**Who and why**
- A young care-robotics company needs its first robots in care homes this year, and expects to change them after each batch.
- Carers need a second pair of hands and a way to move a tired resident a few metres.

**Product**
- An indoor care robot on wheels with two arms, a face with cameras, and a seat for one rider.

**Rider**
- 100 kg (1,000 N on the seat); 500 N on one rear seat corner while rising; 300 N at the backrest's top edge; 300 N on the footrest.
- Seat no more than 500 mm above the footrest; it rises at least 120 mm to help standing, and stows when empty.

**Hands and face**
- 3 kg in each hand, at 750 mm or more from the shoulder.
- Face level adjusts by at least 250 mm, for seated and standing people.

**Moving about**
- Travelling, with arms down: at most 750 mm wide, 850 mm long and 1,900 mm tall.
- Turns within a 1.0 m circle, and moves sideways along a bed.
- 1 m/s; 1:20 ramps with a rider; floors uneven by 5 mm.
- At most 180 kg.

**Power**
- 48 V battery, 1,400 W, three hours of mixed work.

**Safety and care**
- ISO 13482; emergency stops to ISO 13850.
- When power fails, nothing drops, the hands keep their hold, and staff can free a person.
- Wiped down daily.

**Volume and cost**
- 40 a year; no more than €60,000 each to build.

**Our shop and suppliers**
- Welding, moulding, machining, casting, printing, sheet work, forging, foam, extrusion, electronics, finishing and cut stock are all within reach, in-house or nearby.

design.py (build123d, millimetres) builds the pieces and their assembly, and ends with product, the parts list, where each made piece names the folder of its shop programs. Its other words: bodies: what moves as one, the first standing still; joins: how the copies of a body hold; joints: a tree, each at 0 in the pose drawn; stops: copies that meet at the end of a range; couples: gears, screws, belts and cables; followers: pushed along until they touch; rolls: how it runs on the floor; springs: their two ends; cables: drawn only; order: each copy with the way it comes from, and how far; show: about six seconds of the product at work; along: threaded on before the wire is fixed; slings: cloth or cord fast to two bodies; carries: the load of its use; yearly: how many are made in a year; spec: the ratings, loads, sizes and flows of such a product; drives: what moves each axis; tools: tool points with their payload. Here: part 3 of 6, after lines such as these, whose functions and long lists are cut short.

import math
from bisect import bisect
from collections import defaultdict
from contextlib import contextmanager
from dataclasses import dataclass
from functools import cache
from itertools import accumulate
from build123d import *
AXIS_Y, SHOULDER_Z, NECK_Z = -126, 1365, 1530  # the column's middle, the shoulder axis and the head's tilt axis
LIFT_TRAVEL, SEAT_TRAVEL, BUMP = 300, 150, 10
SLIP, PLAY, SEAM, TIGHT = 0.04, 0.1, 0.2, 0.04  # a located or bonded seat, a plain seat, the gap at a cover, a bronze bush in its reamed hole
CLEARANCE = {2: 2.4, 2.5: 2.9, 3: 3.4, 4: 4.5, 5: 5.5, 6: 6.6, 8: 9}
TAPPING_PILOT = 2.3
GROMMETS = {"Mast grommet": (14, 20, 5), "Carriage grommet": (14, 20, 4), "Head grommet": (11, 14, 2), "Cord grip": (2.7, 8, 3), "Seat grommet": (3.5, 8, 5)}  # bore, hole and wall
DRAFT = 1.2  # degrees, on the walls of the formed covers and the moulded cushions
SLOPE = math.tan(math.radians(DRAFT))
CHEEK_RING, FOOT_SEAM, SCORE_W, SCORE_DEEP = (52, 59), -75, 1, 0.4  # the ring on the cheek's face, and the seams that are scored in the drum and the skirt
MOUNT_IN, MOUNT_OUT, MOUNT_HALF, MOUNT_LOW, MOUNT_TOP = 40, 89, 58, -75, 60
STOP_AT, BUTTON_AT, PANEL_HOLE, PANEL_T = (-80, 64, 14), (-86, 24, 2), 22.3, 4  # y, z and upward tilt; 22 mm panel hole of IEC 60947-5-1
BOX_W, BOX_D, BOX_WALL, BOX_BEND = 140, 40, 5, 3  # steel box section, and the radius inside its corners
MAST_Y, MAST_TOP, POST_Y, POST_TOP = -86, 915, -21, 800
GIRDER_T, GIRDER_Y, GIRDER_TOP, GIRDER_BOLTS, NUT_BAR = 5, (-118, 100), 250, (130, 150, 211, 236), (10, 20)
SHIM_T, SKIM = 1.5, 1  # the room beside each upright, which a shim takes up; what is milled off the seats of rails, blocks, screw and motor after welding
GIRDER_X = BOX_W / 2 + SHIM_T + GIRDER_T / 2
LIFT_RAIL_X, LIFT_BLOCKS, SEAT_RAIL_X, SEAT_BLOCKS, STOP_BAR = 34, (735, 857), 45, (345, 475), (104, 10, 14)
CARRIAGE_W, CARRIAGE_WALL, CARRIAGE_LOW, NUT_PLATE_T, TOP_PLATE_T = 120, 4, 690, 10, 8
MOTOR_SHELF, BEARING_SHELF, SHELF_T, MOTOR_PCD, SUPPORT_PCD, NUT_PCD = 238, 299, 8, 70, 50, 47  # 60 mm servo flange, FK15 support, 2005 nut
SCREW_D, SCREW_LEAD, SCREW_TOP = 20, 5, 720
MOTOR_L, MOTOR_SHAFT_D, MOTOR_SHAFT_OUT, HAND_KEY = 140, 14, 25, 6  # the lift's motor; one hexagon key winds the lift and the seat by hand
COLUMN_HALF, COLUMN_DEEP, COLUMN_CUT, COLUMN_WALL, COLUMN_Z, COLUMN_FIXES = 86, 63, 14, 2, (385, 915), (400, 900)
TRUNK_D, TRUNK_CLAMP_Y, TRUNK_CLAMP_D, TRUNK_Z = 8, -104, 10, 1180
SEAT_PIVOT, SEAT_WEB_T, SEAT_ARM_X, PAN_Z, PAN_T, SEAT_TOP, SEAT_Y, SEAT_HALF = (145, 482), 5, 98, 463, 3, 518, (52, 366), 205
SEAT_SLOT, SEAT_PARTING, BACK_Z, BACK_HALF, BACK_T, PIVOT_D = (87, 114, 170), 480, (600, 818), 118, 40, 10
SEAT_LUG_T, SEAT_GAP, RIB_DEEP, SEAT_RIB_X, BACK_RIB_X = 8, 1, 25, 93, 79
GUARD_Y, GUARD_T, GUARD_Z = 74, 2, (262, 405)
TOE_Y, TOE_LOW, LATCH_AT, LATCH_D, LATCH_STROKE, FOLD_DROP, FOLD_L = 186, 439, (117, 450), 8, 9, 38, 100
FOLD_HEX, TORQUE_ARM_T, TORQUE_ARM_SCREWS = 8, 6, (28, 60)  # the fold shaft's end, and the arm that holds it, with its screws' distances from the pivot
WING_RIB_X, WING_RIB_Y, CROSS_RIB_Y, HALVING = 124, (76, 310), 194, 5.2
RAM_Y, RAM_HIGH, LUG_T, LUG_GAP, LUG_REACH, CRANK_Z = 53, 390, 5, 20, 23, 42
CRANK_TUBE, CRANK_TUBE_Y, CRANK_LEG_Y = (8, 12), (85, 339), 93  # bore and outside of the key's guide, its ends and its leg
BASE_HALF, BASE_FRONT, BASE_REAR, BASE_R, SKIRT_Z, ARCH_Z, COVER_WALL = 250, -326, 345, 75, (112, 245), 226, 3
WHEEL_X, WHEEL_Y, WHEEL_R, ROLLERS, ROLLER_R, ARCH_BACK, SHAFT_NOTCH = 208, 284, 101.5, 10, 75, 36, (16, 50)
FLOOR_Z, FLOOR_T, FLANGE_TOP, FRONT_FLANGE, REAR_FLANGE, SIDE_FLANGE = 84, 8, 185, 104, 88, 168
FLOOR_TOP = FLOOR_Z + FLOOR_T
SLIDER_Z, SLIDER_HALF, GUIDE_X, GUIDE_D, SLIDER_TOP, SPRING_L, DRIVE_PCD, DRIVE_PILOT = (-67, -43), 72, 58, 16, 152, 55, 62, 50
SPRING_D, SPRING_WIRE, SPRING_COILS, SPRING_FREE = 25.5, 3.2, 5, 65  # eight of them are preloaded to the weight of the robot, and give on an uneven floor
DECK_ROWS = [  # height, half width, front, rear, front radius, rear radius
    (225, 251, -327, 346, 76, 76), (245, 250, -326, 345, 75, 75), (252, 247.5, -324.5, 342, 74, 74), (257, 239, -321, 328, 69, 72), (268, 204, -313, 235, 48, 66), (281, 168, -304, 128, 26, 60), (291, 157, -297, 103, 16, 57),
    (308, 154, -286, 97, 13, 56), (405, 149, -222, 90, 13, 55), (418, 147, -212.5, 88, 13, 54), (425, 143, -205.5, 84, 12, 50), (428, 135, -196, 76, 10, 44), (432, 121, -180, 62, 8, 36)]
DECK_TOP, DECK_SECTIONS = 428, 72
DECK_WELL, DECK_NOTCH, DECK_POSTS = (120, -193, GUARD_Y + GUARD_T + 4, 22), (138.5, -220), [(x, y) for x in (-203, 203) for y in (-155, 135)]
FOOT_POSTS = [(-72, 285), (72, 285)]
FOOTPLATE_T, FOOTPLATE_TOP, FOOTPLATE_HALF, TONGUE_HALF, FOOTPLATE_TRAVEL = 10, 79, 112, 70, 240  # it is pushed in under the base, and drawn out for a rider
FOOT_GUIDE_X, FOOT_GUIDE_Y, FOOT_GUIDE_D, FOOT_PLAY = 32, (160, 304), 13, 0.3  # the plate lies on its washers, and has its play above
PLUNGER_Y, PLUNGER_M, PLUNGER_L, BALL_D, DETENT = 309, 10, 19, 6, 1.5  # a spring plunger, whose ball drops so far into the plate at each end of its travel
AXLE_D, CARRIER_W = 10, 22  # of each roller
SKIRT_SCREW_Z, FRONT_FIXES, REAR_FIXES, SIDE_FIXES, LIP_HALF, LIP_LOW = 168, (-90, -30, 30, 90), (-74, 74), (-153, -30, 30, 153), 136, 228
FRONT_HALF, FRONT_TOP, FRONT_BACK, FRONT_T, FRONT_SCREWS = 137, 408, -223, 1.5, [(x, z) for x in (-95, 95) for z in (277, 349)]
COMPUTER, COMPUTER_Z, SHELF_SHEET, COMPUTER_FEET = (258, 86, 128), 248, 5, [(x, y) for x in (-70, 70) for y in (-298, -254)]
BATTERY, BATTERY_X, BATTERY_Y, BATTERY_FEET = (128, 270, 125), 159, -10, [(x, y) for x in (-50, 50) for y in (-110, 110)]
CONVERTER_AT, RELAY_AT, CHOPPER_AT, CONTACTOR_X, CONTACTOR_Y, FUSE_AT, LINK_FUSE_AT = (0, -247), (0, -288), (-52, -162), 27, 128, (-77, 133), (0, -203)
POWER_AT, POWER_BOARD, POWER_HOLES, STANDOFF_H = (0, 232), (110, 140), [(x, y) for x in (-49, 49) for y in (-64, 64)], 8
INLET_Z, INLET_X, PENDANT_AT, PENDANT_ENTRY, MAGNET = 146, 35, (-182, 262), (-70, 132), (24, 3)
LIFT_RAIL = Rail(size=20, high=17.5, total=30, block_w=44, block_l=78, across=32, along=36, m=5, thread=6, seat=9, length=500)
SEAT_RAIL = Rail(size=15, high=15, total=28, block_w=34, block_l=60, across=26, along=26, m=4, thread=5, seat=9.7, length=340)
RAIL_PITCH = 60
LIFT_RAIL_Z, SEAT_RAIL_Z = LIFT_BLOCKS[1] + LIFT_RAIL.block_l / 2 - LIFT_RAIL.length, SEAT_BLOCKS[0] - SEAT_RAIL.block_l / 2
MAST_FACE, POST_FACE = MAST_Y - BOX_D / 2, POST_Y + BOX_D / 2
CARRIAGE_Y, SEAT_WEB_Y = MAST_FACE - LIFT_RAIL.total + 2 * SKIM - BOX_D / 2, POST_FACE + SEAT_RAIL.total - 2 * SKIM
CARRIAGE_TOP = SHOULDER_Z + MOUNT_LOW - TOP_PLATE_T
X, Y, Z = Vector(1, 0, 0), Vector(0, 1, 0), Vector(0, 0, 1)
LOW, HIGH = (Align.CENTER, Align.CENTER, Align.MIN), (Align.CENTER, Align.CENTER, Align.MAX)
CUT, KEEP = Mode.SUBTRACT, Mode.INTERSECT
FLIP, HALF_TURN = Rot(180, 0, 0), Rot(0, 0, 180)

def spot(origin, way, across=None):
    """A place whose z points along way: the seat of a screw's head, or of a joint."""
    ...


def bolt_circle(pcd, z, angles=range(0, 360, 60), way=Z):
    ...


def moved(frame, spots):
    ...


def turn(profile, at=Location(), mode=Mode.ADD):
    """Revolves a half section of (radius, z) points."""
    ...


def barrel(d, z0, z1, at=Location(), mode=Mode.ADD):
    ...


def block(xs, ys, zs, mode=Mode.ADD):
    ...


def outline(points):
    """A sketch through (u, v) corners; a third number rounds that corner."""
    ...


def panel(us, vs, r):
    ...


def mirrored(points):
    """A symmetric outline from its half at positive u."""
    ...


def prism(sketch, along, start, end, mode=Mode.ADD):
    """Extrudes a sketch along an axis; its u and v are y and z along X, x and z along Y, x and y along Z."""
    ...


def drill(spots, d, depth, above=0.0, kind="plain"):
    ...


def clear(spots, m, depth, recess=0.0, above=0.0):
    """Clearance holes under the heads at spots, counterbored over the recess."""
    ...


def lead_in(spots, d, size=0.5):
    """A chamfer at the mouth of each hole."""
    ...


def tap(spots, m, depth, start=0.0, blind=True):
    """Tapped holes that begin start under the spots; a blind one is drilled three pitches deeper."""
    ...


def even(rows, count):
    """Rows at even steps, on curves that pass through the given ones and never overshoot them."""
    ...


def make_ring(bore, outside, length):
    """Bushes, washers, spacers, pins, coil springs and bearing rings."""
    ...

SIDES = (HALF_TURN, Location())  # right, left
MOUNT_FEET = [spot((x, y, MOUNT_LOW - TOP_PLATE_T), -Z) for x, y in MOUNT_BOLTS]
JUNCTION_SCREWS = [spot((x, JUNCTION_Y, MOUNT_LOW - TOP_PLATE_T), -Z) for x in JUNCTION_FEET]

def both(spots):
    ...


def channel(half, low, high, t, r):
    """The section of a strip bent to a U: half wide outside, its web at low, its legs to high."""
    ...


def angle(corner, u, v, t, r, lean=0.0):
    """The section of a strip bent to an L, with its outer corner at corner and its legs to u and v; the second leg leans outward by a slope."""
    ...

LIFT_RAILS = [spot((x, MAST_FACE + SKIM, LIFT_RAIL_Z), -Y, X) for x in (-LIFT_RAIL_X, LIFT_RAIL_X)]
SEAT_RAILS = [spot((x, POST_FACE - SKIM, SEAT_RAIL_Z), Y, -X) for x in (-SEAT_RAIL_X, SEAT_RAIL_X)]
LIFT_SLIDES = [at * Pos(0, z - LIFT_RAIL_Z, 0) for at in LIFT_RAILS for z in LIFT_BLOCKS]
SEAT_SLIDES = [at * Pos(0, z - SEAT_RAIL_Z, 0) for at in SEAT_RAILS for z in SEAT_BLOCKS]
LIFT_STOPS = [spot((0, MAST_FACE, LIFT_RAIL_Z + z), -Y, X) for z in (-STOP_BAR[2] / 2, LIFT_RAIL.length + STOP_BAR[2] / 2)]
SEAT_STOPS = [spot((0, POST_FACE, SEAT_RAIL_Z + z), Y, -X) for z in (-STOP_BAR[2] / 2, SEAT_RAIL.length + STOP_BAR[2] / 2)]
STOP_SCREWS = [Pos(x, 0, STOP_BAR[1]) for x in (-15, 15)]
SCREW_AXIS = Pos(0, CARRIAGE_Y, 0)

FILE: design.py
MOTOR_SCREWS = moved(SCREW_AXIS, bolt_circle(MOTOR_PCD, MOTOR_SHELF - 8, range(45, 360, 90), -Z))
SUPPORT_SCREWS = moved(SCREW_AXIS, bolt_circle(SUPPORT_PCD, BEARING_SHELF + SHELF_T + 9, range(45, 360, 90)))
NUT_FACE = CARRIAGE_LOW - NUT_PLATE_T + SKIM
NUT_SCREWS = moved(SCREW_AXIS, bolt_circle(NUT_PCD, NUT_FACE - 10, (-45, 0, 45, 135, 180, 225), -Z))  # hole pattern 1 of DIN 69051-5
SLEEVE_BRACKETS = [Pos(s * (BOX_W / 2 + COLUMN_HALF - COLUMN_WALL) / 2, 0, z) * Rot(0, 90 - 90 * s, 0) for s in (-1, 1) for z in COLUMN_FIXES]
BRACKET_W = COLUMN_HALF - COLUMN_WALL - BOX_W / 2
BRACKET_SCREWS = [spot((0, MAST_Y + y, 0), X) for y in (-8, 2)]
SLEEVE_SCREWS = [spot((s * COLUMN_HALF, -10, z), X * s) for s in (-1, 1) for z in COLUMN_FIXES]
SLEEVES = [Pos(0, AXIS_Y, 0) * side for side in SIDES]
TORSO = Pos(0, AXIS_Y, SHOULDER_Z)
MAST_ENTRIES = [spot((x, MAST_FACE, z), -Y) for x, z in ((45, 135), (-45, 200))]  # of the trunk and the data cable
CARRIAGE_ENTRIES = [spot((s * CARRIAGE_W / 2, CARRIAGE_Y, TRUNK_Z), X * s) for s in (1, -1)]
NUT_BAR_X, NUT_BAR_LOW = (BOX_W - NUT_BAR[0]) / 2 - BOX_WALL, FLOOR_TOP + 7


def girder_screws(y, sides=(-1, 1)):
    return [spot((s * (GIRDER_X + GIRDER_T / 2), y, z), X * s) for s in sides for z in GIRDER_BOLTS]


def rail_screws(rail):
    count = rail.length // RAIL_PITCH + 1
    return [Pos(0, rail.length / 2 + (k - (count - 1) / 2) * RAIL_PITCH, rail.seat) for k in range(count)]


def block_screws(rail, grip):
    return [Pos(x * rail.across / 2, y * rail.along / 2, rail.total + grip) for x in (-1, 1) for y in (-1, 1)]


def box_section(w, wall, y, z0, z1):
    prism(panel((-w / 2, w / 2), (y - BOX_D / 2, y + BOX_D / 2), BOX_BEND + wall), Z, z0, z1)
    prism(panel((wall - w / 2, w / 2 - wall), (y - BOX_D / 2 + wall, y + BOX_D / 2 - wall), BOX_BEND), Z, z0, z1, CUT)


def rail_seats(rail, x):
    """The x and z ranges of two grooves, milled in one set-up; each rail lies against its groove's outer wall."""
    low = LIFT_RAIL_Z if rail is LIFT_RAIL else SEAT_RAIL_Z
    return [(sorted((s * (x - rail.size / 2 - 1), s * (x + rail.size / 2))), (low - 8, low + rail.length + 8)) for s in (-1, 1)]


def upright(y, top, rail, rails, stops):
    box_section(BOX_W, BOX_WALL, y, FLOOR_TOP, top)
    x, floor, _ = rails[1].position
    for xs, zs in rail_seats(rail, x):
        prism(panel(xs, zs, 6), Y, floor, floor + math.copysign(SKIM, floor - y), CUT)
    tap([at * s for at in rails for s in rail_screws(rail)], rail.m, BOX_WALL, start=rail.seat, blind=False)
    tap([at * s for at in stops for s in STOP_SCREWS], 5, BOX_WALL + 1, start=STOP_BAR[1], blind=False)
    clear(girder_screws(y), 8, GIRDER_T + SHIM_T + BOX_WALL + 1)


@cache
def make_girder_shim():
    with BuildPart() as shim:
        prism(panel((-12, 12), (FLOOR_TOP + 20, GIRDER_TOP), 3), X, -SHIM_T / 2, SHIM_T / 2)
        clear([spot((SHIM_T / 2, 0, z), X) for z in GIRDER_BOLTS], 8, SHIM_T)
    return shim.part


@cache
def make_nut_bar():
    """Lies inside a narrow wall of the mast or the seat post, so that the girder's bolts clamp solid steel. A fillet across its lower end, inside the tube, holds it."""
    t, w = NUT_BAR
    with BuildPart() as bar:
        block((-t / 2, t / 2), (-w / 2, w / 2), (NUT_BAR_LOW, GIRDER_TOP))
        tap([spot((t / 2, 0, z), X) for z in GIRDER_BOLTS], 8, t, blind=False)
    return bar.part


@cache
def make_mast():
    with BuildPart() as mast:
        upright(MAST_Y, MAST_TOP, LIFT_RAIL, LIFT_RAILS, LIFT_STOPS)
        tap([at * s for at in SLEEVE_BRACKETS for s in BRACKET_SCREWS], 4, BOX_WALL + 1, start=BRACKET_W / 2, blind=False)
        drill(MAST_ENTRIES, GROMMETS["Mast grommet"][1], BOX_WALL + 1)
    return mast.part


@cache
def make_seat_post():
    with BuildPart() as post:
        upright(POST_Y, POST_TOP, SEAT_RAIL, SEAT_RAILS, SEAT_STOPS)
    return post.part


@cache
def make_post_cap():
    with BuildPart() as cap:
        prism(panel((-BOX_W / 2, BOX_W / 2), (-BOX_D / 2, BOX_D / 2), BOX_BEND + BOX_WALL), Z, 0, 7)
        fillet(cap.edges().group_by(Axis.Z)[-1], 5)
        for less, top, mode in ((BOX_WALL + SEAM, 1, Mode.ADD), (BOX_WALL + 2.5, 4, CUT)):
            prism(panel((less - BOX_W / 2, BOX_W / 2 - less), (less - BOX_D / 2, BOX_D / 2 - less), BOX_BEND), Z, -12, top, mode)
    return cap.part


@cache
def make_rail(rail):
    r = rail.size / 2
    with BuildPart() as bar:
        prism(outline(mirrored([(r, 0), (r, rail.high - 9), (r - 2.5, rail.high - 6.5), (r, rail.high - 4), (r, rail.high)])), Y, 0, rail.length)
        clear(rail_screws(rail), rail.m, rail.high, recess=10)
    return bar.part


@cache
def make_rail_block(rail):
    r = rail.size / 2 + 0.05
    with BuildPart() as slide:
        block((-rail.block_w / 2, rail.block_w / 2), (-rail.block_l / 2, rail.block_l / 2), (4.5, rail.total))
        prism(outline(mirrored([(r, 0), (r, rail.high - 9), (r - 2.5, rail.high - 6.5), (r, rail.high - 4), (r, rail.high + 0.05)])), Y, -50, 50, CUT)
        drill(block_screws(rail, 0), rail.m, rail.thread)
    return slide.part


@cache
def make_stop_bar():
    w, t, h = STOP_BAR
    with BuildPart() as bar:
        Box(w, h, t, align=LOW)
        clear(STOP_SCREWS, 5, t)
    return bar.part


SHELF_SEAT = (-40, 40), (CARRIAGE_Y - 45, CARRIAGE_Y + 32)
NUT_SEAT = (-32, 32), (CARRIAGE_Y - 35, CARRIAGE_Y + 35)
LIFT_BLOCK_SEAT = (-CARRIAGE_W / 2 - 8, CARRIAGE_W / 2 + 8), (CARRIAGE_LOW - 8, LIFT_BLOCKS[1] + LIFT_RAIL.block_l / 2 + 16)


def shelf(seat, up, bore, screws, faced):
    """Its seat looks up (1) or down (-1), and is faced square to the rails after welding."""
    raw = seat + up * SKIM
    prism(outline(mirrored([(33, CARRIAGE_Y - 36, 8), (33, MAST_FACE)])), Z, raw - up * SHELF_T, raw)
    barrel(bore + 0.3, raw - up * SHELF_T, raw, SCREW_AXIS, CUT)
    tap(screws, 5, 20, blind=False)
    if faced:
        block(*SHELF_SEAT, (seat, raw), CUT)


@cache
def make_motor_shelf(faced=True):
    with BuildPart() as plate:
        shelf(MOTOR_SHELF, -1, 50, MOTOR_SCREWS, faced)
    return plate.part


@cache
def make_bearing_shelf(faced=True):
    with BuildPart() as plate:
        shelf(BEARING_SHELF + SHELF_T, 1, 40, SUPPORT_SCREWS, faced)
    return plate.part


@cache
def make_lift_motor():
    with BuildPart() as motor:
        prism(outline(mirrored([(13, -30), (30, -13), (30, 13), (13, 30)])), Z, MOTOR_SHELF - MOTOR_L, MOTOR_SHELF - 8)
        prism(panel((-30, 30), (-30, 30), 4), Z, MOTOR_SHELF - 8, MOTOR_SHELF)
        barrel(50, MOTOR_SHELF, MOTOR_SHELF + 3)
        barrel(MOTOR_SHAFT_D + PLAY, 0, MOTOR_SHELF + 3, mode=CUT)
        clear(moved(SCREW_AXIS.inverse(), MOTOR_SCREWS), 5, 8)
    return motor.part


@cache
def make_lift_motor_shaft():
    """Without power, a key through the tray winds the torso up by its lower end, 5 a turn. That takes 2 Nm against the weight and the brake, which stays shut, so that nothing drops."""
    with BuildPart() as shaft:
        barrel(MOTOR_SHAFT_D, MOTOR_SHELF - MOTOR_L, MOTOR_SHELF + MOTOR_SHAFT_OUT)
        with BuildSketch(Plane.XY.offset(MOTOR_SHELF - MOTOR_L)):
            RegularPolygon(HAND_KEY / 2, 6, major_radius=False)
        extrude(amount=8, mode=CUT)
    return shaft.part


@cache
def make_coupling():
    with BuildPart() as coupling:
        turn([(7, 10), (15, 10), (15, 42), (6, 42), (6, 26), (7, 26)])
        for z in (20, 31):
            turn([(13, z), (15, z), (15, z + 1), (13, z + 1)], mode=CUT)
    return coupling.part


@cache
def make_screw_support():
    top = BEARING_SHELF + SHELF_T
    with BuildPart() as support:
        prism(panel((-26, 26), (-26, 26), 6), Z, top, top + 15)
        barrel(40, top - 17, top)
        barrel(22.1, 0, top + 15, mode=CUT)
        clear(moved(SCREW_AXIS.inverse(), SUPPORT_SCREWS), 5, 9, recess=6)
    return support.part


@cache
def make_ball_screw():
    top = BEARING_SHELF + SHELF_T
    with BuildPart() as screw:
        turn([(0, top - 41), (6, top - 41), (6, top - 26), (7.5, top - 26), (7.5, top + 15), (SCREW_D / 2, top + 15), (SCREW_D / 2, SCREW_TOP), (0, SCREW_TOP)])
    return screw.part


@cache
def make_ball_nut():
    with BuildPart() as nut:
        barrel(58, NUT_FACE - 10, NUT_FACE)
        block((-30, 30), (-22, 22), (0, NUT_FACE), KEEP)
        barrel(36, NUT_FACE - 50, NUT_FACE)
        barrel(SCREW_D + PLAY, 0, NUT_FACE, mode=CUT)
        clear(moved(SCREW_AXIS.inverse(), NUT_SCREWS), 6, 10)
    return nut.part


@cache
def make_lift_carriage():
    screws = [at * s for at in LIFT_SLIDES for s in block_screws(LIFT_RAIL, CARRIAGE_WALL - SKIM)]
    with BuildPart() as carriage:
        box_section(CARRIAGE_W, CARRIAGE_WALL, CARRIAGE_Y, CARRIAGE_LOW, CARRIAGE_TOP)
        prism(panel(*LIFT_BLOCK_SEAT, 6), Y, CARRIAGE_Y + BOX_D / 2 - SKIM, CARRIAGE_Y + BOX_D / 2, CUT)
        clear(screws, 5, CARRIAGE_WALL)
        drill([s * Pos(0, 0, BOX_D) for s in screws], 9, 10)  # the driver's way to the blocks and to the upper stop
        drill([LIFT_STOPS[1] * s * Pos(0, 0, 70) for s in STOP_SCREWS], 10, 70)
        drill(CARRIAGE_ENTRIES, GROMMETS["Carriage grommet"][1], CARRIAGE_WALL + 1)
    return carriage.part


@cache
def make_nut_plate(faced=True):
    with BuildPart() as plate:
        prism(panel((-CARRIAGE_W / 2 - 5, CARRIAGE_W / 2 + 5), (CARRIAGE_Y - 25, CARRIAGE_Y + 25), 10), Z, NUT_FACE - SKIM, CARRIAGE_LOW)
        barrel(SCREW_D + 4, 0, CARRIAGE_LOW, SCREW_AXIS, CUT)
        tap(NUT_SCREWS, 6, NUT_PLATE_T, start=10 - SKIM, blind=False)
        if faced:
            block(*NUT_SEAT, (NUT_FACE - SKIM, NUT_FACE), CUT)
    return plate.part


@cache
def make_top_plate():
    with BuildPart() as plate:
        prism(outline(mirrored([(MOUNT_OUT - 22, -56), (MOUNT_OUT - 1, -38), (MOUNT_OUT - 1, 38, 4)])), Z, MOUNT_LOW - TOP_PLATE_T, MOUNT_LOW)
        clear(both(MOUNT_FEET), 8, TOP_PLATE_T)
        clear(JUNCTION_SCREWS, 4, TOP_PLATE_T)
        prism(panel((-40, 40), (CARRIAGE_Y - AXIS_Y - 12, CARRIAGE_Y - AXIS_Y + 12), 10), Z, MOUNT_LOW - TOP_PLATE_T, MOUNT_LOW, CUT)
    return plate.part


@cache
def make_sleeve_bracket():
    with BuildPart() as bracket:
        prism(panel((AXIS_Y - 18, MAST_Y + 8), (-8, 8), 3), X, -BRACKET_W / 2, BRACKET_W / 2)
        clear(BRACKET_SCREWS, 4, BRACKET_W / 2, recess=BRACKET_W)
        tap([spot((BRACKET_W / 2, AXIS_Y + y, 0), X) for y in (-10, 10)], 3, BRACKET_W, blind=False)
        drill([Pos(0, TRUNK_CLAMP_Y, 8)], TRUNK_CLAMP_D, 16)  # in the upper two, a rubber bush grips a cable
    return bracket.part


def sleeve_section():
    """Half of the column's skin, with its lengthwise grooves."""
    w, d, c, t = COLUMN_HALF, COLUMN_DEEP, COLUMN_CUT, COLUMN_WALL
    side = [(w, -SEAM), (w, -27), (w - 0.5, -27.5), (w, -28), (w, c - d), (w - c, -d), (13, -d), (12.5, 0.5 - d), (12, -d)]
    inside = [(w - c - 0.8, t - d), (w - t, c - d + 0.8), (w - t, -SEAM)]
    return [*side, *((-x, y) for x, y in reversed(side)), *((-x, y) for x, y in reversed(inside)), *inside]


@cache
def make_column_sleeve():
    with BuildPart() as sleeve:
        prism(outline(sleeve_section()), Z, *COLUMN_Z)
        clear(SLEEVE_SCREWS, 3, COLUMN_WALL + 1)
    return sleeve.part


@cache
def make_girder():
    with BuildPart() as girder:
        prism(outline([(GIRDER_Y[0], FLOOR_TOP), (GIRDER_Y[1], FLOOR_TOP), (GIRDER_Y[1], FLOOR_TOP + 25), (POST_FACE + 10, GIRDER_TOP, 8), (MAST_FACE - 4, GIRDER_TOP, 8), (GIRDER_Y[0], FLOOR_TOP + 25)]), X, -GIRDER_T / 2, GIRDER_T / 2)
        clear(moved(Pos(-GIRDER_X, 0, 0), girder_screws(MAST_Y, (1,)) + girder_screws(POST_Y, (1,))), 8, GIRDER_T)
        barrel(16, -GIRDER_T, GIRDER_T, spot((0, RAM_Y, RAM_LOW), X), CUT)  # the way to the ram's pin
    return girder.part


# ---------------------------------------------------------------- seat
PIVOT = spot((0, *SEAT_PIVOT), X, Y)
SEAT_LUG_X = SEAT_ARM_X - SEAT_GAP - SEAT_LUG_T
FOLD_SEAT = PIVOT * Pos(0, 0, -SEAT_LUG_X) * FLIP
FOLD_SCREWS = [spot((x, 0, -3), -Z) for x in (-19, 19)]
FOLD_END = SEAT_LUG_T + SEAT_GAP + SEAT_WEB_T + TORQUE_ARM_T
TORQUE_ARM = spot((-SEAT_ARM_X - SEAT_WEB_T, *SEAT_PIVOT), -X, -Y)
ARM_SCREWS = [Pos(x, 0, TORQUE_ARM_T) for x in TORQUE_ARM_SCREWS]
FOLD_LEAD = spot((SEAT_ARM_X + SEAT_WEB_T, RAM_Y, PAN_Z + 14), X)
LATCH = spot((SEAT_RIB_X - LUG_T / 2, *LATCH_AT), X, Y)
LATCH_HOLES = [LATCH_AT, (SEAT_PIVOT[0] + SEAT_PIVOT[1] - LATCH_AT[1], SEAT_PIVOT[1] - SEAT_PIVOT[0] + LATCH_AT[0])]  # for the seat down, and folded
LATCH_SCREWS = [spot((x, 0, -3), -Z) for x in (-16, 16)]
SEAT_FIXTURE = [(x, SEAT_WEB_Y, z) for x in (-68, 68) for z in (GUARD_Z[0] + 20, BACK_Z[1] - 32)]  # tooling holes, by which the carriage is held for milling
SEAT_BLOCK_SEATS = [(sorted((s * (SEAT_RAIL_X - SEAT_RAIL.block_w / 2 - 1), s * (SEAT_RAIL_X + SEAT_RAIL.block_w / 2 + 1))), (SEAT_RAIL_Z - 8, SEAT_BLOCKS[1] + SEAT_RAIL.block_l / 2 + 8)) for s in (-1, 1)]
RAM_LOW = FLOOR_TOP + LUG_REACH
RAM_PINS = [spot((LUG_GAP / 2 + LUG_T, RAM_Y, z), X) for z in (RAM_LOW, RAM_HIGH)]


@cache
def make_seat_carriage(faced=True):
    y, z, t = *SEAT_PIVOT, SEAT_WEB_T
    low, high, out, back = GUARD_Z[0], SEAT_BLOCKS[1] + 30, SEAT_ARM_X + t, GUARD_Y + GUARD_T
    with BuildPart() as carriage:
        prism(channel(out, SEAT_WEB_Y, 210, t, 5), Z, low, high)
        prism(outline([(0, low), (back, low), (back, PAN_Z - 9, 3), (92, PAN_Z - 9), (107, TOE_LOW), (TOE_Y, TOE_LOW, 4), (TOE_Y, PAN_Z, 1), (SEAT_SLOT[2] - 4, PAN_Z, 3), (y + 14, z + 14, 12), (80, z + 14), (66, high), (0, high)]), X, -out, out, KEEP)
        prism(outline(mirrored([(SEAT_ARM_X - 13, high - 1), (SEAT_ARM_X - 13, BACK_Z[1] - 14, 16)])), Y, SEAT_WEB_Y, SEAT_WEB_Y + t)
        prism(panel((-55, 55), (SEAT_STOPS[1].position.Z - 12, BACK_Z[1] - 50), 10), Y, 0, 60, CUT)
        clear([at * s for at in SEAT_SLIDES for s in block_screws(SEAT_RAIL, t)], 4, t)
        clear([spot(hole, -Y) for hole in SEAT_FIXTURE], 6, t)
        drill([PIVOT * Pos(0, 0, out)], PIVOT_D + 2, t, kind="reamed")
        drill([PIVOT * Pos(0, 0, -SEAT_ARM_X)], PIVOT_D + SLIP, t, kind="reamed")  # reamed in line, through the other arm
        tap(moved(TORQUE_ARM, ARM_SCREWS), 4, t, start=TORQUE_ARM_T, blind=False)
        drill([spot((out, *hole), X) for hole in LATCH_HOLES], LATCH_D + 0.6, t)
        drill([FOLD_LEAD, spot((out, RAM_Y, RAM_HIGH), X)], GROMMETS["Seat grommet"][1], t)  # the lower one is the key's way to the ram's pin
        for xs, zs in SEAT_BLOCK_SEATS * faced:
            prism(panel(xs, zs, 6), Y, SEAT_WEB_Y, SEAT_WEB_Y + SKIM, CUT)
    return carriage.part


@cache
def make_torque_arm(broached=True):
    """Takes the fold motor's torque from its shaft's hexagon to the carriage, with 250 MPa on the six flats at the 16 Nm peak. The latch bears what leans on the seat, down or folded."""
    with BuildPart() as arm:
        prism(outline([(-11, -11, 10), (TORQUE_ARM_SCREWS[1] + 7, -7, 6), (TORQUE_ARM_SCREWS[1] + 7, 7, 6), (-11, 11, 10)]), Z, 0, TORQUE_ARM_T)
        clear(ARM_SCREWS, 4, TORQUE_ARM_T)
        with BuildSketch():
            if broached:
                RegularPolygon((FOLD_HEX + SLIP) / 2, 6, major_radius=False)
            else:
                Circle(FOLD_HEX / 2 - 0.25)
        extrude(amount=TORQUE_ARM_T, mode=CUT)
    return arm.part


@cache
def make_seat_guard():
    with BuildPart() as guard:
        block((-SEAT_ARM_X, SEAT_ARM_X), (GUARD_Y, GUARD_Y + GUARD_T), GUARD_Z)
    return guard.part


def seat_outline(less):
    near, far = SEAT_Y
    return outline(mirrored([(SEAT_HALF - 17 - less, near + less, 48 - less), (SEAT_HALF + 4 - less, far - less, 48 - less)]))


@cache
def make_seat_pan():
    with BuildPart() as pan:
        prism(seat_outline(15), Z, PAN_Z, PAN_Z + PAN_T)
        prism(panel((-SEAT_LUG_X, FOLD_END + 20 - SEAT_LUG_X), (SEAT_PIVOT[0] - 26, SEAT_PIVOT[0] + 26), 3), Z, PAN_Z, PAN_Z + PAN_T, CUT)  # the fold motor's gearhead comes up through it
        for s in (-1, 1):
            prism(panel((s * (SEAT_ARM_X - SEAT_GAP), s * (SEAT_ARM_X + 15)), (0, SEAT_SLOT[2]), 3), Z, PAN_Z, PAN_Z + PAN_T, CUT)
    return pan.part


@cache
def make_seat_lug(driven):
    """The driven one has a bush, so that the rider's weight does not bear on the fold motor."""
    low, t = PAN_Z + PAN_T - SEAT_PIVOT[1], SEAT_LUG_T
    with BuildPart() as lug:
        prism(outline(mirrored([(27, low), (27, 14, 10)])), Z, 0, t)
        if driven:
            drill([Pos(0, 0, t)], PIVOT_D + 2, t, kind="reamed")
            tap(FOLD_SCREWS, 4, t, start=3, blind=False)
        else:
            tap([Pos(0, 0, t)], 8, t, blind=False)
    return lug.part


@cache
def make_seat_rib():
    """Under the pan, from behind the pivot's lug to the front edge; the left one bears the latch's bolt"""
    y, back, end, z = SEAT_PIVOT[0], LATCH_AT[0] - 25, SEAT_Y[1] - 30, PAN_Z
    at = Pos(-SEAT_RIB_X, 0, 0) * LATCH
    with BuildPart() as rib:
        prism(outline([(back, z), (back, z - RIB_DEEP, 10), (y + 55, z - RIB_DEEP, 20), (end, z - 6, 4), (end, z)]), X, -LUG_T / 2, LUG_T / 2)
        block((-LUG_T / 2, LUG_T / 2), (CROSS_RIB_Y - HALVING / 2, CROSS_RIB_Y + HALVING / 2), (z - RIB_DEEP, z - RIB_DEEP / 2), CUT)
        drill([at * FLIP], LATCH_D + 0.2, LUG_T)
        tap(moved(at, LATCH_SCREWS), 4, LUG_T, start=3, blind=False)
    return rib.part


@cache
def make_wing_rib():
    """Under each rear corner of the pan, beside the slot, where a rider's hand pushes up"""
    (back, end), root, z = WING_RIB_Y, SEAT_SLOT[2], PAN_Z
    with BuildPart() as rib:
        prism(outline([(back, z), (back, z - 8, 4), (root - 25, z - RIB_DEEP, 20), (root + 40, z - RIB_DEEP, 20), (end, z - 6, 4), (end, z)]), X, -LUG_T / 2, LUG_T / 2)
    return rib.part


@cache
def make_cross_rib():
    """Ties the wing ribs to the seat ribs, just ahead of the toes: 500 N on a rear corner makes 140 MPa at most, and sags it under 1 mm"""
    half, z = WING_RIB_X - LUG_T / 2, PAN_Z
    with BuildPart() as rib:
        block((-half, half), (-LUG_T / 2, LUG_T / 2), (z - RIB_DEEP, z))
        with Locations(*[(x, 0, z) for x in (-SEAT_RIB_X, SEAT_RIB_X)]):
            Box(HALVING, LUG_T, RIB_DEEP, mode=CUT)
    return rib.part


@cache
def make_back_rib():
    """Behind the carriage, from the blocks to the top of the backrest"""
    y, (low, high), top = SEAT_WEB_Y, SEAT_BLOCKS, BACK_Z[1] - 30
    with BuildPart() as rib:
        prism(outline([(y, low - 25), (y - 8, low - 25, 4), (y - RIB_DEEP, high - 30, 20), (y - RIB_DEEP, high + 80, 20), (y - 6, top, 4), (y, top)]), X, -LUG_T / 2, LUG_T / 2)
    return rib.part


@cache
def seat_form():
    """The cushion without its slots; its widest line is the mould's parting."""
    with BuildPart() as form:
        extrude(Pos(0, 0, SEAT_PARTING) * seat_outline(0), SEAT_TOP - SEAT_PARTING, taper=DRAFT)
        fillet(form.edges().group_by(Axis.Z)[-1], 22)
        extrude(Pos(0, 0, SEAT_PARTING) * seat_outline(0), SEAT_PARTING - PAN_Z - PAN_T, dir=-Z, taper=45)
    return form.part


@cache
def make_seat_cushion():
    inner, outer, end = SEAT_SLOT
    y, z = SEAT_PIVOT
    with BuildPart() as cushion:
        add(seat_form())
        for s in (-1, 1):
            extrude(Pos(0, 0, PAN_Z) * panel(sorted((s * (inner - 1), s * (outer + 1))), (0, end + 5), 6), SEAT_TOP + 1 - PAN_Z, dir=Z, taper=DRAFT, mode=CUT)
        extrude(Pos(0, 0, PAN_Z) * panel((-inner - 9, 16 - SEAT_LUG_X), (y - 28, y + 28), 3), z + 16 - PAN_Z, dir=Z, taper=DRAFT, mode=CUT)  # room for the fold motor's gearhead
    return cushion.part


@cache
def make_back_cushion():
    y = SEAT_WEB_Y + SEAT_WEB_T
    with BuildPart() as cushion:
        extrude(Pos(0, y, 0) * (Plane.XZ * panel((-BACK_HALF, BACK_HALF), BACK_Z, 30)), BACK_T, dir=Y, taper=DRAFT)
        fillet(cushion.edges().group_by(Axis.Y)[-1], 18)
    return cushion.part


@cache
def make_fold_motor():
    """A flat gearhead beside the lug; the motor lies under the pan."""
    with BuildPart() as motor:
        prism(panel((-14, 14), (-12, FOLD_DROP + 14), 12), Z, -14, 0)
        barrel(27, -FOLD_L, -14, Pos(0, FOLD_DROP, 0))
        prism(panel((-25, 25), (-10, 10), 8), Z, -3, 0)
        barrel(PIVOT_D + PLAY, -12, 0, mode=CUT)
        clear(FOLD_SCREWS, 4, 3)
    return motor.part


@cache
def make_fold_shaft():
    shoulder = FOLD_END - TORQUE_ARM_T - 0.3
    with BuildPart() as shaft:
        barrel(PIVOT_D, -11.9, shoulder)
        with BuildSketch(Plane.XY.offset(shoulder)):
            RegularPolygon(FOLD_HEX / 2, 6, major_radius=False)
        extrude(amount=FOLD_END - shoulder)
    return shaft.part


@cache
def make_latch_body():
    with BuildPart() as latch:
        barrel(20, -48, 0)
        prism(panel((-21, 21), (-8, 8), 6), Z, -3, 0)
        barrel(LATCH_D + PLAY, -30, 0, mode=CUT)
        barrel(12 + PLAY, -30 - LATCH_STROKE, -25, mode=CUT)
        clear(LATCH_SCREWS, 4, 3)
    return latch.part


@cache
def make_latch_bolt():
    r, tip = LATCH_D / 2, SEAT_ARM_X + SEAT_WEB_T + 1 - LATCH.position.X
    with BuildPart() as bolt:
        turn([(0, -30), (6, -30), (6, -25), (r, -25), (r, tip - 1), (r - 1, tip), (0, tip)])
    return bolt.part


@cache
def make_shoulder_screw():
    with BuildPart() as screw:
        turn([(0, -16), (4, -16), (4, -8), (PIVOT_D / 2 - 0.02, -8), (PIVOT_D / 2 - 0.02, 0), (8, 0), (8, 7), (0, 7)])
        with BuildSketch(Plane.XY.offset(7)):
            RegularPolygon(2.5, 6, major_radius=False)
        extrude(amount=-4, mode=CUT)
    return screw.part


@cache
def make_ram_lug():
    with BuildPart() as lug:
        prism(outline(mirrored([(15, -LUG_REACH), (15, 12, 11)])), Z, -LUG_T / 2, LUG_T / 2)
        barrel(8.4, -LUG_T, LUG_T, mode=CUT)
    return lug.part


@cache
def make_ram_body():
    with BuildPart() as ram:
        prism(panel((-9, 9), (-10, 30), 8), X, SEAM - LUG_GAP / 2, LUG_GAP / 2 - SEAM)
        prism(panel((-20, 58), (-20, 20), 18), Z, 22, 58)
        barrel(30, 58, 250)
        barrel(38, 58, 150, Pos(38, 0, 0))
        barrel(20.1, 59, 250, mode=CUT)
        with BuildSketch(Plane((0, 20, CRANK_Z), z_dir=Y)):  # a long key through the skirt's rear wall and its guide cranks it without power
            RegularPolygon(HAND_KEY / 2, 6, major_radius=False)
        extrude(amount=-8, mode=CUT)
        barrel(8.1, -20, 20, spot((0, 0, 0), X), CUT)
    return ram.part


@cache
def make_ram_rod():
    with BuildPart() as rod:
        barrel(20, -215, -14)
        prism(panel((-9, 9), (-16, 9), 8), X, SEAM - LUG_GAP / 2, LUG_GAP / 2 - SEAM)
        barrel(8.1, -20, 20, spot((0, 0, 0), X), CUT)
    return rod.part


# ---------------------------------------------------------------- base
CORNERS = {f"{end} {side}": spot((x * WHEEL_X, y * WHEEL_Y, WHEEL_R), (x, y, 0), (-y, x, 0)) for end, y in (("front", -1), ("rear", 1)) for side, x in (("right", -1), ("left", 1))}
GUIDES = [spot((x, FLOOR_TOP - WHEEL_R, sum(SLIDER_Z) / 2), Y, X) for x in (-GUIDE_X, GUIDE_X)]
DRIVE_SCREWS = bolt_circle(DRIVE_PCD, SLIDER_Z[1] - 12, range(45, 360, 90))
HUB_Z = (-30, 12.5)
SIDE_WALL, FRONT_WALL, REAR_WALL = (Pos(x, y, SKIRT_Z[1]) * Rot(*lean) * Pos(-x, -y, -SKIRT_Z[1])  # each wall of the skirt leans about its top edge
                                    for x, y, lean in ((BASE_HALF, 0, (0, DRAFT, 0)), (0, BASE_FRONT, (DRAFT, 0, 0)), (0, BASE_REAR, (-DRAFT, 0, 0))))
FRONT_SKIRT_SCREWS = [FRONT_WALL * spot((x, BASE_FRONT, SKIRT_SCREW_Z), -Y) for x in FRONT_FIXES]
OTHER_SKIRT_SCREWS = [REAR_WALL * spot((x, BASE_REAR, SKIRT_SCREW_Z), Y) for x in REAR_FIXES] + both([SIDE_WALL * spot((BASE_HALF, y, SKIRT_SCREW_Z), X) for y in SIDE_FIXES])
REAR_FITTINGS = [REAR_WALL * spot((x, BASE_REAR, INLET_Z), Y) for x in (-INLET_X, INLET_X)]
FRONT_Y = BASE_FRONT + 2
FRONT_COVER_SCREWS = [spot((x, FRONT_Y, z), -Y) for x, z in FRONT_SCREWS]
COMPUTER_SCREWS = [spot((x, y, COMPUTER_Z - SHELF_SHEET), -Z) for x, y in COMPUTER_FEET]
ROUTER_SCREWS = [spot((x, -280, COMPUTER_Z + COMPUTER[2] + 2), Z) for x in (-108, 108)]
UNIT_FEET = {"battery": BATTERY_FEET, "converter": [(x, y) for x in (-38, 38) for y in (-18, 18)], "contactor": [(-18, 0), (18, 0)], "fuse": [(0, -10), (0, 10)], "safety relay": [(0, -35), (0, 35)], "chopper": [(0, -22), (0, 22)]}
UNITS = [(kind, Pos(*at) * Rot(0, 0, turned)) for kind, at, turned in (
    ("battery", (-BATTERY_X, BATTERY_Y), 0), ("battery", (BATTERY_X, BATTERY_Y), 0), ("converter", CONVERTER_AT, 0), ("contactor", (-CONTACTOR_X, CONTACTOR_Y), 0), ("contactor", (CONTACTOR_X, CONTACTOR_Y), 0),
    ("fuse", FUSE_AT, 0), ("fuse", LINK_FUSE_AT, 90), ("safety relay", RELAY_AT, 90), ("chopper", CHOPPER_AT, 0))]
CRANK_HOLE = [REAR_WALL * spot((0, BASE_REAR, RAM_LOW + CRANK_Z), Y)]
CRANK_LEG = [(0, CRANK_LEG_Y)]
PLUNGER = spot((0, PLUNGER_Y, FOOTPLATE_TOP + FOOT_PLAY), Z)
FOOT_GUIDES = [spot((s * FOOT_GUIDE_X, y, FLOOR_Z), -Z) for s in (-1, 1) for y in FOOT_GUIDE_Y]
FOOT_GUIDE_L = FLOOR_Z - FOOTPLATE_TOP + FOOTPLATE_T
SENSOR_SCREWS = [spot((BASE_HALF - 14, y, LIP_LOW - 4), -X) for y in (-28, 28)]


def under(at, feet):
    return [spot((at[0] + x, at[1] + y, FLOOR_Z), -Z) for x, y in feet]

@cache
def make_chassis_tray():
    inset = COVER_WALL + (SKIRT_Z[1] - FLOOR_Z) * SLOPE
    t, r, side, front, rear = FLOOR_T, 1.5 * FLOOR_T, BASE_HALF - inset, BASE_FRONT + inset, BASE_REAR - inset
    with BuildPart() as tray:
        block((t + r - side, side - t - r), (front + t + r, rear - t - r), (FLOOR_Z, FLOOR_TOP))
        for at in CORNERS.values():
            with BuildSketch() as notch:
                add(outline(mirrored([(46, -158, 10), (46, SLIDER_Z[1], 3), (130, SLIDER_Z[1]), (130, 80)])))
            extrude(at * Plane.XZ.location * notch.sketch, 40, both=True, mode=CUT)
        for s in (-1, 1):
            prism(angle((s * side, FLOOR_Z), s * (side - 3 * t), FLANGE_TOP, t, r, SLOPE), Y, -SIDE_FLANGE, SIDE_FLANGE)
        prism(angle((front, FLOOR_Z), front + 3 * t, FLANGE_TOP, t, r, SLOPE), X, -FRONT_FLANGE, FRONT_FLANGE)
        prism(angle((rear, FLOOR_Z), rear - 3 * t, FLANGE_TOP, t, r, SLOPE), X, -REAR_FLANGE, REAR_FLANGE)
        clear(FRONT_SKIRT_SCREWS, 4, COVER_WALL + t)
        tap(OTHER_SKIRT_SCREWS, 4, t, start=COVER_WALL, blind=False)
        drill(REAR_FITTINGS, 32, COVER_WALL + t)  # room for their nuts
        clear([at * g for at in CORNERS.values() for g in GUIDES], 8, t)
        clear([at * s for kind, at in UNITS for s in under((0, 0), UNIT_FEET[kind])] + under((0, 0), DECK_POSTS + FOOT_POSTS + CRANK_LEG), 5, t)
        tap(under(POWER_AT, POWER_HOLES), 3, t, blind=False)
        tap(FOOT_GUIDES, 8, t, blind=False)
        tap(under((0, 0), [(0, PLUNGER_Y)]), PLUNGER_M, t, blind=False)
        drill(under((0, 0), [(0, CARRIAGE_Y)]), 16, t)  # the key's way to the lift motor's shaft
        drill(CRANK_HOLE, CRANK_TUBE[1] + 1, COVER_WALL + t)
        prism(panel((-135, 135), (GIRDER_BOLTS[0] - 9, GIRDER_BOLTS[1] + 8), 10), X, -BASE_HALF, BASE_HALF, CUT)  # the driver's way to the girders' lower bolts
        for s in (-1, 1):  # each pack covers its window
            prism(panel((s * BATTERY_X - 42, s * BATTERY_X + 42), (BATTERY_Y - 95, BATTERY_Y + 95), 20), Z, FLOOR_Z, FLOOR_TOP, CUT)
    return tray.part


@cache
def make_crank_guide():
    """Leads the key from the tray's rear flange to the ram's socket, and keeps it off the live leads."""
    (bore, d), (front, rear), z = CRANK_TUBE, CRANK_TUBE_Y, RAM_LOW + CRANK_Z
    line = spot((0, 0, z), Y)
    with BuildPart() as guide:
        barrel(14, FLOOR_TOP, z, Pos(0, CRANK_LEG_Y, 0))
        barrel(d, front, rear, line)
        turn([(0, front), (bore / 2, front), (bore / 2, rear - 3), (bore / 2 + 1, rear), (0, rear)], line, CUT)
        with Locations(*[(0, y, z - d / 2) for y in range(front + 35, rear - 15, 40)]):  # the powder's ways out
            Box(3, 12, d / 2, mode=CUT)
        drill(under((0, 0), CRANK_LEG), 3.6, FLOOR_T + 14)
    return guide.part


@cache
def make_footplate():
    """Slides on four guides under the tray; the ends of its two slots stop it, and the plunger's ball holds it there."""
    (near, far), end, r = FOOT_GUIDE_Y, BASE_REAR - 2, FOOT_GUIDE_D / 2
    with BuildPart() as plate:
        prism(outline(mirrored([(TONGUE_HALF, near - FOOTPLATE_TRAVEL - 25, 12), (TONGUE_HALF, 198, 20), (FOOTPLATE_HALF, 243, 20), (FOOTPLATE_HALF, end, 25)])), Z, FOOTPLATE_TOP - FOOTPLATE_T, FOOTPLATE_TOP)
        for s in (-1, 1):
            prism(panel((s * FOOT_GUIDE_X - r - 0.3, s * FOOT_GUIDE_X + r + 0.3), (near - FOOTPLATE_TRAVEL - r, far + r), r), Z, 0, FLOOR_Z, CUT)
            drill([spot((s * 78, end - 28, FOOTPLATE_TOP), Z)], 30, FOOTPLATE_T)  # finger holes
        dimples = [Pos(0, PLUNGER_Y - travel, FOOTPLATE_TOP) for travel in (0, FOOTPLATE_TRAVEL)]
        drill(dimples, 3, FOOTPLATE_T)
        lead_in(dimples, 3, 1.25)
    return plate.part


def foot_guide_profile():
    bore, r, flange = CLEARANCE[8] / 2, FOOT_GUIDE_D / 2, FLOOR_Z - FOOTPLATE_TOP - FOOT_PLAY
    return [(bore, 0), (12, 0), (12, flange), (r, flange), (r, FOOT_GUIDE_L - 0.5), (r - 0.5, FOOT_GUIDE_L), (bore, FOOT_GUIDE_L)]


@cache
def make_foot_guide():
    with BuildPart() as guide:
        turn(foot_guide_profile())
    return guide.part


@cache
def make_plunger_body():
    with BuildPart() as body:
        barrel(PLUNGER_M, 0, PLUNGER_L)
        barrel(BALL_D + PLAY, 0, PLUNGER_L - 4, mode=CUT)
        with BuildSketch(Plane.XY.offset(PLUNGER_L)):
            RegularPolygon(2.5, 6, major_radius=False)
        extrude(amount=-3, mode=CUT)
    return body.part


@cache
def make_plunger_ball():
    """Its spring presses it into the dimple with 40 N; with its own friction, the plate lets go at about 75 N."""
    with BuildPart() as ball:
        with Locations((0, 0, BALL_D / 2 - FOOT_PLAY - DETENT)):
            Sphere(BALL_D / 2)
    return ball.part


@cache
def make_slider():
    low, top = FLOOR_TOP - WHEEL_R, SLIDER_TOP - WHEEL_R
    with BuildSketch() as face:
        add(panel((-SLIDER_HALF, SLIDER_HALF), (low, top), 2))
        Circle(39)
        fillet([v for v in face.vertices() if 30 < abs(v.X) < 45], 10.5)
    with BuildPart() as slider:
        prism(face.sketch, Z, *SLIDER_Z)
        barrel(DRIVE_PILOT + PLAY, *SLIDER_Z, mode=CUT)
        clear(DRIVE_SCREWS, 5, 12, recess=12)
        mouths = [g * Pos(0, 0, top - low) for g in GUIDES]
        drill(mouths, GUIDE_D + 2, top - low, kind="reamed")
        lead_in(mouths, GUIDE_D + 2)
    return slider.part


def guide_post_profile():
    stop, top, r = SLIDER_TOP + BUMP - FLOOR_TOP, SLIDER_TOP + SPRING_L - FLOOR_TOP, (GUIDE_D - PLAY) / 2
    return [(0, 0), (r - 0.5, 0), (r, 0.5), (r, stop), (9.3, stop), (9.3, top), (13, top), (13, top + 3.5), (12.5, top + 4), (0, top + 4)]


@cache
def make_guide_post():
    with BuildPart() as post:
        turn(guide_post_profile())
        tap([spot((0, 0, 0), -Z)], 8, 14)
    return post.part


def make_wheel_spring():
    return make_ring(SPRING_D - 2 * SPRING_WIRE, SPRING_D, SPRING_L)


@cache
def make_wheel_drive():
    z = SLIDER_Z[0]
    with BuildPart() as drive:
        turn([(0, z - 85), (35, z - 85), (38, z - 82), (38, z - 42), (36, z - 42), (36, z), (DRIVE_PILOT / 2, z), (DRIVE_PILOT / 2, z + 20), (13.05, z + 20), (13.05, z - 20), (0, z - 20)])
        prism(panel((-5, 5), (-37, 5), 4), Z, z - 88, z - 85)  # the brake's release lever, whose end is reached under the tray
        drill(DRIVE_SCREWS, 5, 22)
    return drive.part


def key_outline():
    with BuildSketch() as s:
        with Locations((0, -10)):
            SlotOverall(28, 6, rotation=90)
    return s.sketch


@cache
def make_wheel_shaft():
    with BuildPart() as shaft:
        turn([(0, SLIDER_Z[0] - 19.9), (13, SLIDER_Z[0] - 19.9), (13, HUB_Z[0]), (9.99, HUB_Z[0]), (9.99, 12), (4, 12), (4, -8), (0, -8)])
        prism(key_outline(), Y, 6.5, 11, CUT)
    return shaft.part


@cache
def make_wheel_key():
    with BuildPart() as key:
        prism(key_outline(), Y, 6.5, 12.5)
    return key.part


ROLLER_AXLES = [Rot(0, 0, k * 360 / ROLLERS) * spot((ROLLER_R, 0, 0), Y, X) for k in range(ROLLERS)]
ROLLER_ENDS, ROLLER_RIBS = (-10, 46.5), (-3, 4.5, 12, 19.5, 27, 34)


ROLLER_HOLLOW = [(12, 9.5), (17, 4.5), (21.5, -3), (24.8, ROLLER_ENDS[0])]


def tread(t):
    """The roller's radius at t along its axle."""
    return math.sqrt(WHEEL_R ** 2 - t * t) - ROLLER_R


def roller_carrier():
    """Fills the room between the hollow end of its roller and the small end of the one before, and carries the axle."""
    (big, small), axle, gap, r = ROLLER_ENDS, ROLLER_AXLES[0], 0.3, AXLE_D / 2
    with BuildPart() as carrier:
        turn([(0, 9.5 - gap), *((u - gap, t - gap) for u, t in ROLLER_HOLLOW), (40, big - gap), (40, -24), (0, -24)], axle)
        block((38, ROLLER_R + 10), (-30, 30), (-CARRIER_W / 2, CARRIER_W / 2), KEEP)
        with BuildSketch(Plane.XZ, mode=Mode.PRIVATE) as before:
            with BuildLine():
                flank = RadiusArc((tread(0) + gap, 0), (tread(small + gap) + gap, small + gap), -WHEEL_R - gap)
                Polyline(flank @ 1, (0, small + gap), (0, 0), flank @ 0)
            make_face()
        revolve(ROLLER_AXLES[-1] * before.sketch, Axis(ROLLER_AXLES[-1].position, Plane(ROLLER_AXLES[-1]).z_dir), mode=CUT)
        turn([(0, 8), (r, 8), (r, 40), (r + 1.5, 40), (r + 1.5, 42), (0, 42)], axle)
    return carrier.part


@cache
def make_wheel_hub():
    """A steel disc with ten hardened carriers."""
    with BuildPart() as hub:
        for axle in ROLLER_AXLES:  # the bright rims between the rollers
            turn([(23.5, ROLLER_ENDS[0] - 1.6), (26.5, ROLLER_ENDS[0] - 1.6), (26.5, ROLLER_ENDS[0] - 0.3), (23.5, ROLLER_ENDS[0] - 0.3)], axle)
        barrel(2 * ROLLER_R + 20, -30, 30, mode=KEEP)
        for k in range(ROLLERS):
            add(Rot(0, 0, k * 360 / ROLLERS) * roller_carrier())
        barrel(2 * 48.5, 6.5, HUB_Z[1], mode=CUT)
        barrel(2 * 42, -12, 12, mode=CUT)
        turn([(10, HUB_Z[0]), (16, HUB_Z[0]), (16, 8.5), (40, 8.5), (40, -12), (45, -12), (45, 7), (44, 7), (44, 10.5), (45, 10.5), (45, HUB_Z[1]), (10, HUB_Z[1])])
        block((-3, 3), (0, 12.8), HUB_Z, CUT)
    return hub.part


@cache
def make_roller():
    """Ribbed, and bell shaped so that its small end nests in the next one."""
    (big, small), bore = ROLLER_ENDS, AXLE_D / 2 + 0.05
    with BuildPart() as roller:
        with BuildSketch(Plane.XZ):
            with BuildLine():
                for a, b in zip((big - 1.2, *ROLLER_RIBS), (*ROLLER_RIBS, small + 1.2)):
                    RadiusArc((tread(a + 1.2), a + 1.2), (tread(b - 1.2), b - 1.2), -WHEEL_R)
                for t in ROLLER_RIBS:
                    Polyline((tread(t - 1.2), t - 1.2), (tread(t) - 2.5, t), (tread(t + 1.2), t + 1.2))
                Polyline((tread(small), small), (bore + 1.7, small), (bore + 1.7, 39.9), (bore, 39.9), (bore, 9.5), *ROLLER_HOLLOW, (tread(big), big))
            make_face()
        revolve()
    return roller.part


@cache
def make_hub_cap():
    """Three fingers catch 0.5 deep in the hub's groove. A palm pushes it on, and a lever under its rim takes it off, for the wheel's screw."""
    with BuildPart() as fingers:
        turn([(45.2, 22), (45.2, 10.8), (44.5, 9.7), (44.5, 9.3), (45.2, 7.2), (47.7, 7.2), (47.7, 22)])
        with BuildSketch():
            with PolarLocations(45, 3, 36):
                Rectangle(10, 15)
        extrude(amount=25, mode=KEEP)
    sector = outline([(12, 0, 5), (60, -28), (60, 28)])
    with BuildPart() as hollows:  # 0.8 deep, between five spokes
        turn([(0, 26.2), (20, 25.7), (56, 22), (56, 28), (0, 28)])
        with BuildSketch():
            with PolarLocations(0, 5):
                add(sector)
        extrude(amount=28, mode=KEEP)
    with BuildPart() as cap:
        turn([(0, 27), (20, 26.5), (54, 23), (56, 21), (42, 21), (42, HUB_Z[1]), (39, HUB_Z[1]), (39, 21.5), (18, 24), (0, 24.5)])
        add(fingers.part)
        add(hollows.part, mode=CUT)
    return cap.part


@cache
def skirt_form(less):
    """A tub with an arch across each corner, less a wall; longer than the skirt at both ends."""
    low, high = SKIRT_Z[0] - 15 - less, SKIRT_Z[1] + 15 + less
    inset, back, top = less + (SKIRT_Z[1] - high) * SLOPE, -ARCH_BACK - less, ARCH_Z + less - WHEEL_R
    arch = outline([(-60, back - (top + 60) * SLOPE), (top, back, 35 + less), (top, 90), (-60, 90)])
    with BuildPart() as form:
        extrude(Pos(0, 0, high) * panel((inset - BASE_HALF, BASE_HALF - inset), (BASE_FRONT + inset, BASE_REAR - inset), BASE_R - inset), low - high, taper=DRAFT)
        for at in CORNERS.values():
            extrude(at * Plane.YZ.location * arch, 160, both=True, mode=CUT)
            fillet([e for e in form.edges(Select.NEW) if e.center().Z > low + 1], 5 - less)
    return form.part


def lip_outline(more):
    return outline(mirrored([(LIP_HALF - 22 + more, LIP_LOW + 2 - more, 4), (LIP_HALF - 7 + more, SKIRT_Z[1])]))


@cache
def make_skirt():
    with BuildPart() as skirt:
        add(skirt_form(0))
        add(skirt_form(COVER_WALL), mode=CUT)
        block((-400, 400), (-400, 400), SKIRT_Z, KEEP)
        for at in CORNERS.values():
            extrude(at * outline(mirrored([(SHAFT_NOTCH[0], -10), SHAFT_NOTCH])), -60, mode=CUT)  # where the wheel's shaft passes
        prism(outline(mirrored([(LIP_HALF - 22, LIP_LOW + 2), (LIP_HALF - 22, SKIRT_Z[1])])), X, -300, 300, CUT)
        clear(FRONT_SKIRT_SCREWS + OTHER_SKIRT_SCREWS, 4, COVER_WALL + 1)
        drill(REAR_FITTINGS, PANEL_HOLE, COVER_WALL + 1)
        drill(CRANK_HOLE, 10, COVER_WALL + 1)
        with Locations(FRONT_WALL * Pos(0, BASE_FRONT, sum(SKIRT_Z) / 2)):
            Box(SCORE_W, 2 * SCORE_DEEP, 200, mode=CUT)
    return skirt.part


@cache
def make_side_lip():
    """The white lip under the deck's edge, with the range sensor's slot."""
    with BuildPart() as lip:
        prism(lip_outline(4), X, BASE_HALF, BASE_HALF + 3)
        block((BASE_HALF - COVER_WALL - SEAM - 1, BASE_HALF), (22.3 - LIP_HALF, LIP_HALF - 22.3), (LIP_LOW + 2, SKIRT_Z[1] - SEAM))
        block((BASE_HALF - 12, BASE_HALF - COVER_WALL - SEAM), (-36, 36), (LIP_LOW - 9, LIP_LOW + 4))
        prism(panel((30 - LIP_HALF, LIP_HALF - 30), (LIP_LOW + 6, SKIRT_Z[1] - 5), 2), X, 0, 300, CUT)
        drill(SENSOR_SCREWS, TAPPING_PILOT, 10.2)
    return lip.part


@cache
def make_range_sensor():
    with BuildPart() as sensor:
        block((BASE_HALF - 14, BASE_HALF - 12), (-34, 34), (LIP_LOW - 9, LIP_LOW + 2))
        block((BASE_HALF - 36, BASE_HALF - 12), (-22, 22), (LIP_LOW - 7, SKIRT_Z[1] - 2))
        clear(SENSOR_SCREWS, 3, 2)
    return sensor.part


@cache
def deck_form(less):
    """The deck and the tower round the column, lofted through level sections; with less, the room under them."""
    cut = 2 - math.sqrt(2)  # what a rounded corner takes off the sum of its two sides, by radius

    def reaches(z, w, front, rear, a, b):
        return z, w, -front, rear, (w - front - cut * a) / math.sqrt(2), (w + rear - cut * b) / math.sqrt(2)

    def across(line, z):
        k = min(max(bisect([p[0] for p in line], z), 1), len(line) - 1)
        (z0, u0), (z1, u1) = line[k - 1], line[k]
        return u0 + (u1 - u0) * (z - z0) / (z1 - z0)
    rows = even(DECK_ROWS, DECK_SECTIONS)
    if less:
        fine, lines = [reaches(*row) for row in even(DECK_ROWS, 4 * DECK_SECTIONS - 3)], []
        for i in range(1, 6):
            leans = [math.atan2(a[i] - b[i], b[0] - a[0]) for a, b in zip([fine[0], *fine], [*fine[1:], fine[-1]])]
            lines.append([(r[0] - less * math.sin(t), r[i] - less * math.cos(t)) for r, t in zip(fine, leans)])
        levels = [z for z, _ in lines[0][:-2:4]]
        rows = [(z, w, -front, rear, (w + front - math.sqrt(2) * a) / cut, (w + rear - math.sqrt(2) * b) / cut) for z in levels for w, front, rear, a, b in [[across(line, z) for line in lines]]]
    loft_ = Solid.make_loft([(Pos(0, 0, z) * outline(mirrored([(w, front, a), (w, rear, b)]))).wire() for z, w, front, rear, a, b in rows])
    return loft_.split(Plane.XY.offset(DECK_TOP - less), Keep.BOTTOM)


@cache
def on_deck(x, y):
    point, normal = max(deck_form(0).find_intersection_points(Axis((x, y, 0), Z)), key=lambda hit: hit[0].Z)
    return spot(point, normal)


@cache
def make_deck():
    """With the seat and the torso raised, by the key if the power has failed, and the front cover off, it slides up the column far enough to change the packs, the fuses and the power board."""
    half, front, rear, radius = DECK_WELL
    with BuildPart() as deck:
        add(deck_form(0))
        add(deck_form(COVER_WALL), mode=CUT)
        block((-300, 300), (-400, 400), (0, SKIRT_Z[1] + 2 * SEAM), CUT)
        prism(panel((-half, half), (front, rear), radius), Z, 380, 450, CUT)
        prism(panel((-DECK_NOTCH[0], DECK_NOTCH[0]), (-400, DECK_NOTCH[1]), 4), Z, 200, 450, CUT)
        clear([on_deck(*p) for p in DECK_POSTS], 3, COVER_WALL + 2, above=1)
        drill([on_deck(*PENDANT_ENTRY)], GROMMETS["Cord grip"][1], COVER_WALL + 2, above=1)
    return deck.part


@cache
def make_deck_post():
    x, y = DECK_POSTS[-1][0], DECK_POSTS[0][1]
    with BuildPart() as post:
        barrel(16, SKIRT_Z[1] - 2, 280)
        add(Pos(-x, -y, 0) * deck_form(COVER_WALL), mode=KEEP)
        barrel(16, FLOOR_TOP, SKIRT_Z[1] - 1)
        drill([Pos(-x, -y, 0) * on_deck(x, y)], TAPPING_PILOT, 15)
        drill(under((0, 0), [(0, 0)]), 3.6, FLOOR_T + 14)
    return post.part


@cache
def make_foot_post():
    """Props the deck under the seat."""
    (x, y), neck = FOOT_POSTS[0], SKIRT_Z[1] - 12
    with BuildPart() as post:
        turn([(0, neck), (12, neck), (24, SKIRT_Z[1]), (24, 280), (0, 280)])
        add(Pos(-x, -y, 0) * deck_form(COVER_WALL), mode=KEEP)
        barrel(24, FLOOR_TOP, neck)
        drill(under((0, 0), [(0, 0)]), 3.6, FLOOR_T + 14)
    return post.part


@cache
def make_computer_shelf():
    y = BASE_FRONT + COVER_WALL + FLOOR_T + (SKIRT_Z[1] - COMPUTER_Z) * SLOPE
    with BuildPart() as shelf_:
        prism(angle((y, COMPUTER_Z), -240, SKIRT_SCREW_Z - 12, SHELF_SHEET, 1.5 * SHELF_SHEET, -SLOPE), X, -FRONT_FLANGE, FRONT_FLANGE)
        tap(FRONT_SKIRT_SCREWS, 4, SHELF_SHEET, start=COVER_WALL + FLOOR_T, blind=False)
        clear(COMPUTER_SCREWS, 4, SHELF_SHEET)
    return shelf_.part


@cache
def make_computer():
    w, d, h = COMPUTER
    with BuildPart() as computer:
        prism(panel((-w / 2, w / 2), (COMPUTER_Z, COMPUTER_Z + h), 3), Y, FRONT_Y + FRONT_T, FRONT_Y + FRONT_T + d)
        with Locations(*[(x, FRONT_Y + FRONT_T + d, COMPUTER_Z + h / 2) for x in range(-100, 101, 10)]):  # its cooling fins
            Box(6, 20, h - 40, mode=CUT)
        with Locations(*[(s * w / 2, FRONT_Y + FRONT_T + d / 2, COMPUTER_Z + z) for s in (-1, 1) for z in range(15, h - 20, 7)]):  # and the ribs on its sides
            Box(4, d - 16, 3, mode=CUT)
        drill(FRONT_COVER_SCREWS + ROUTER_SCREWS, 4, 10)
        drill(COMPUTER_SCREWS, 4, SHELF_SHEET + 7)
    return computer.part
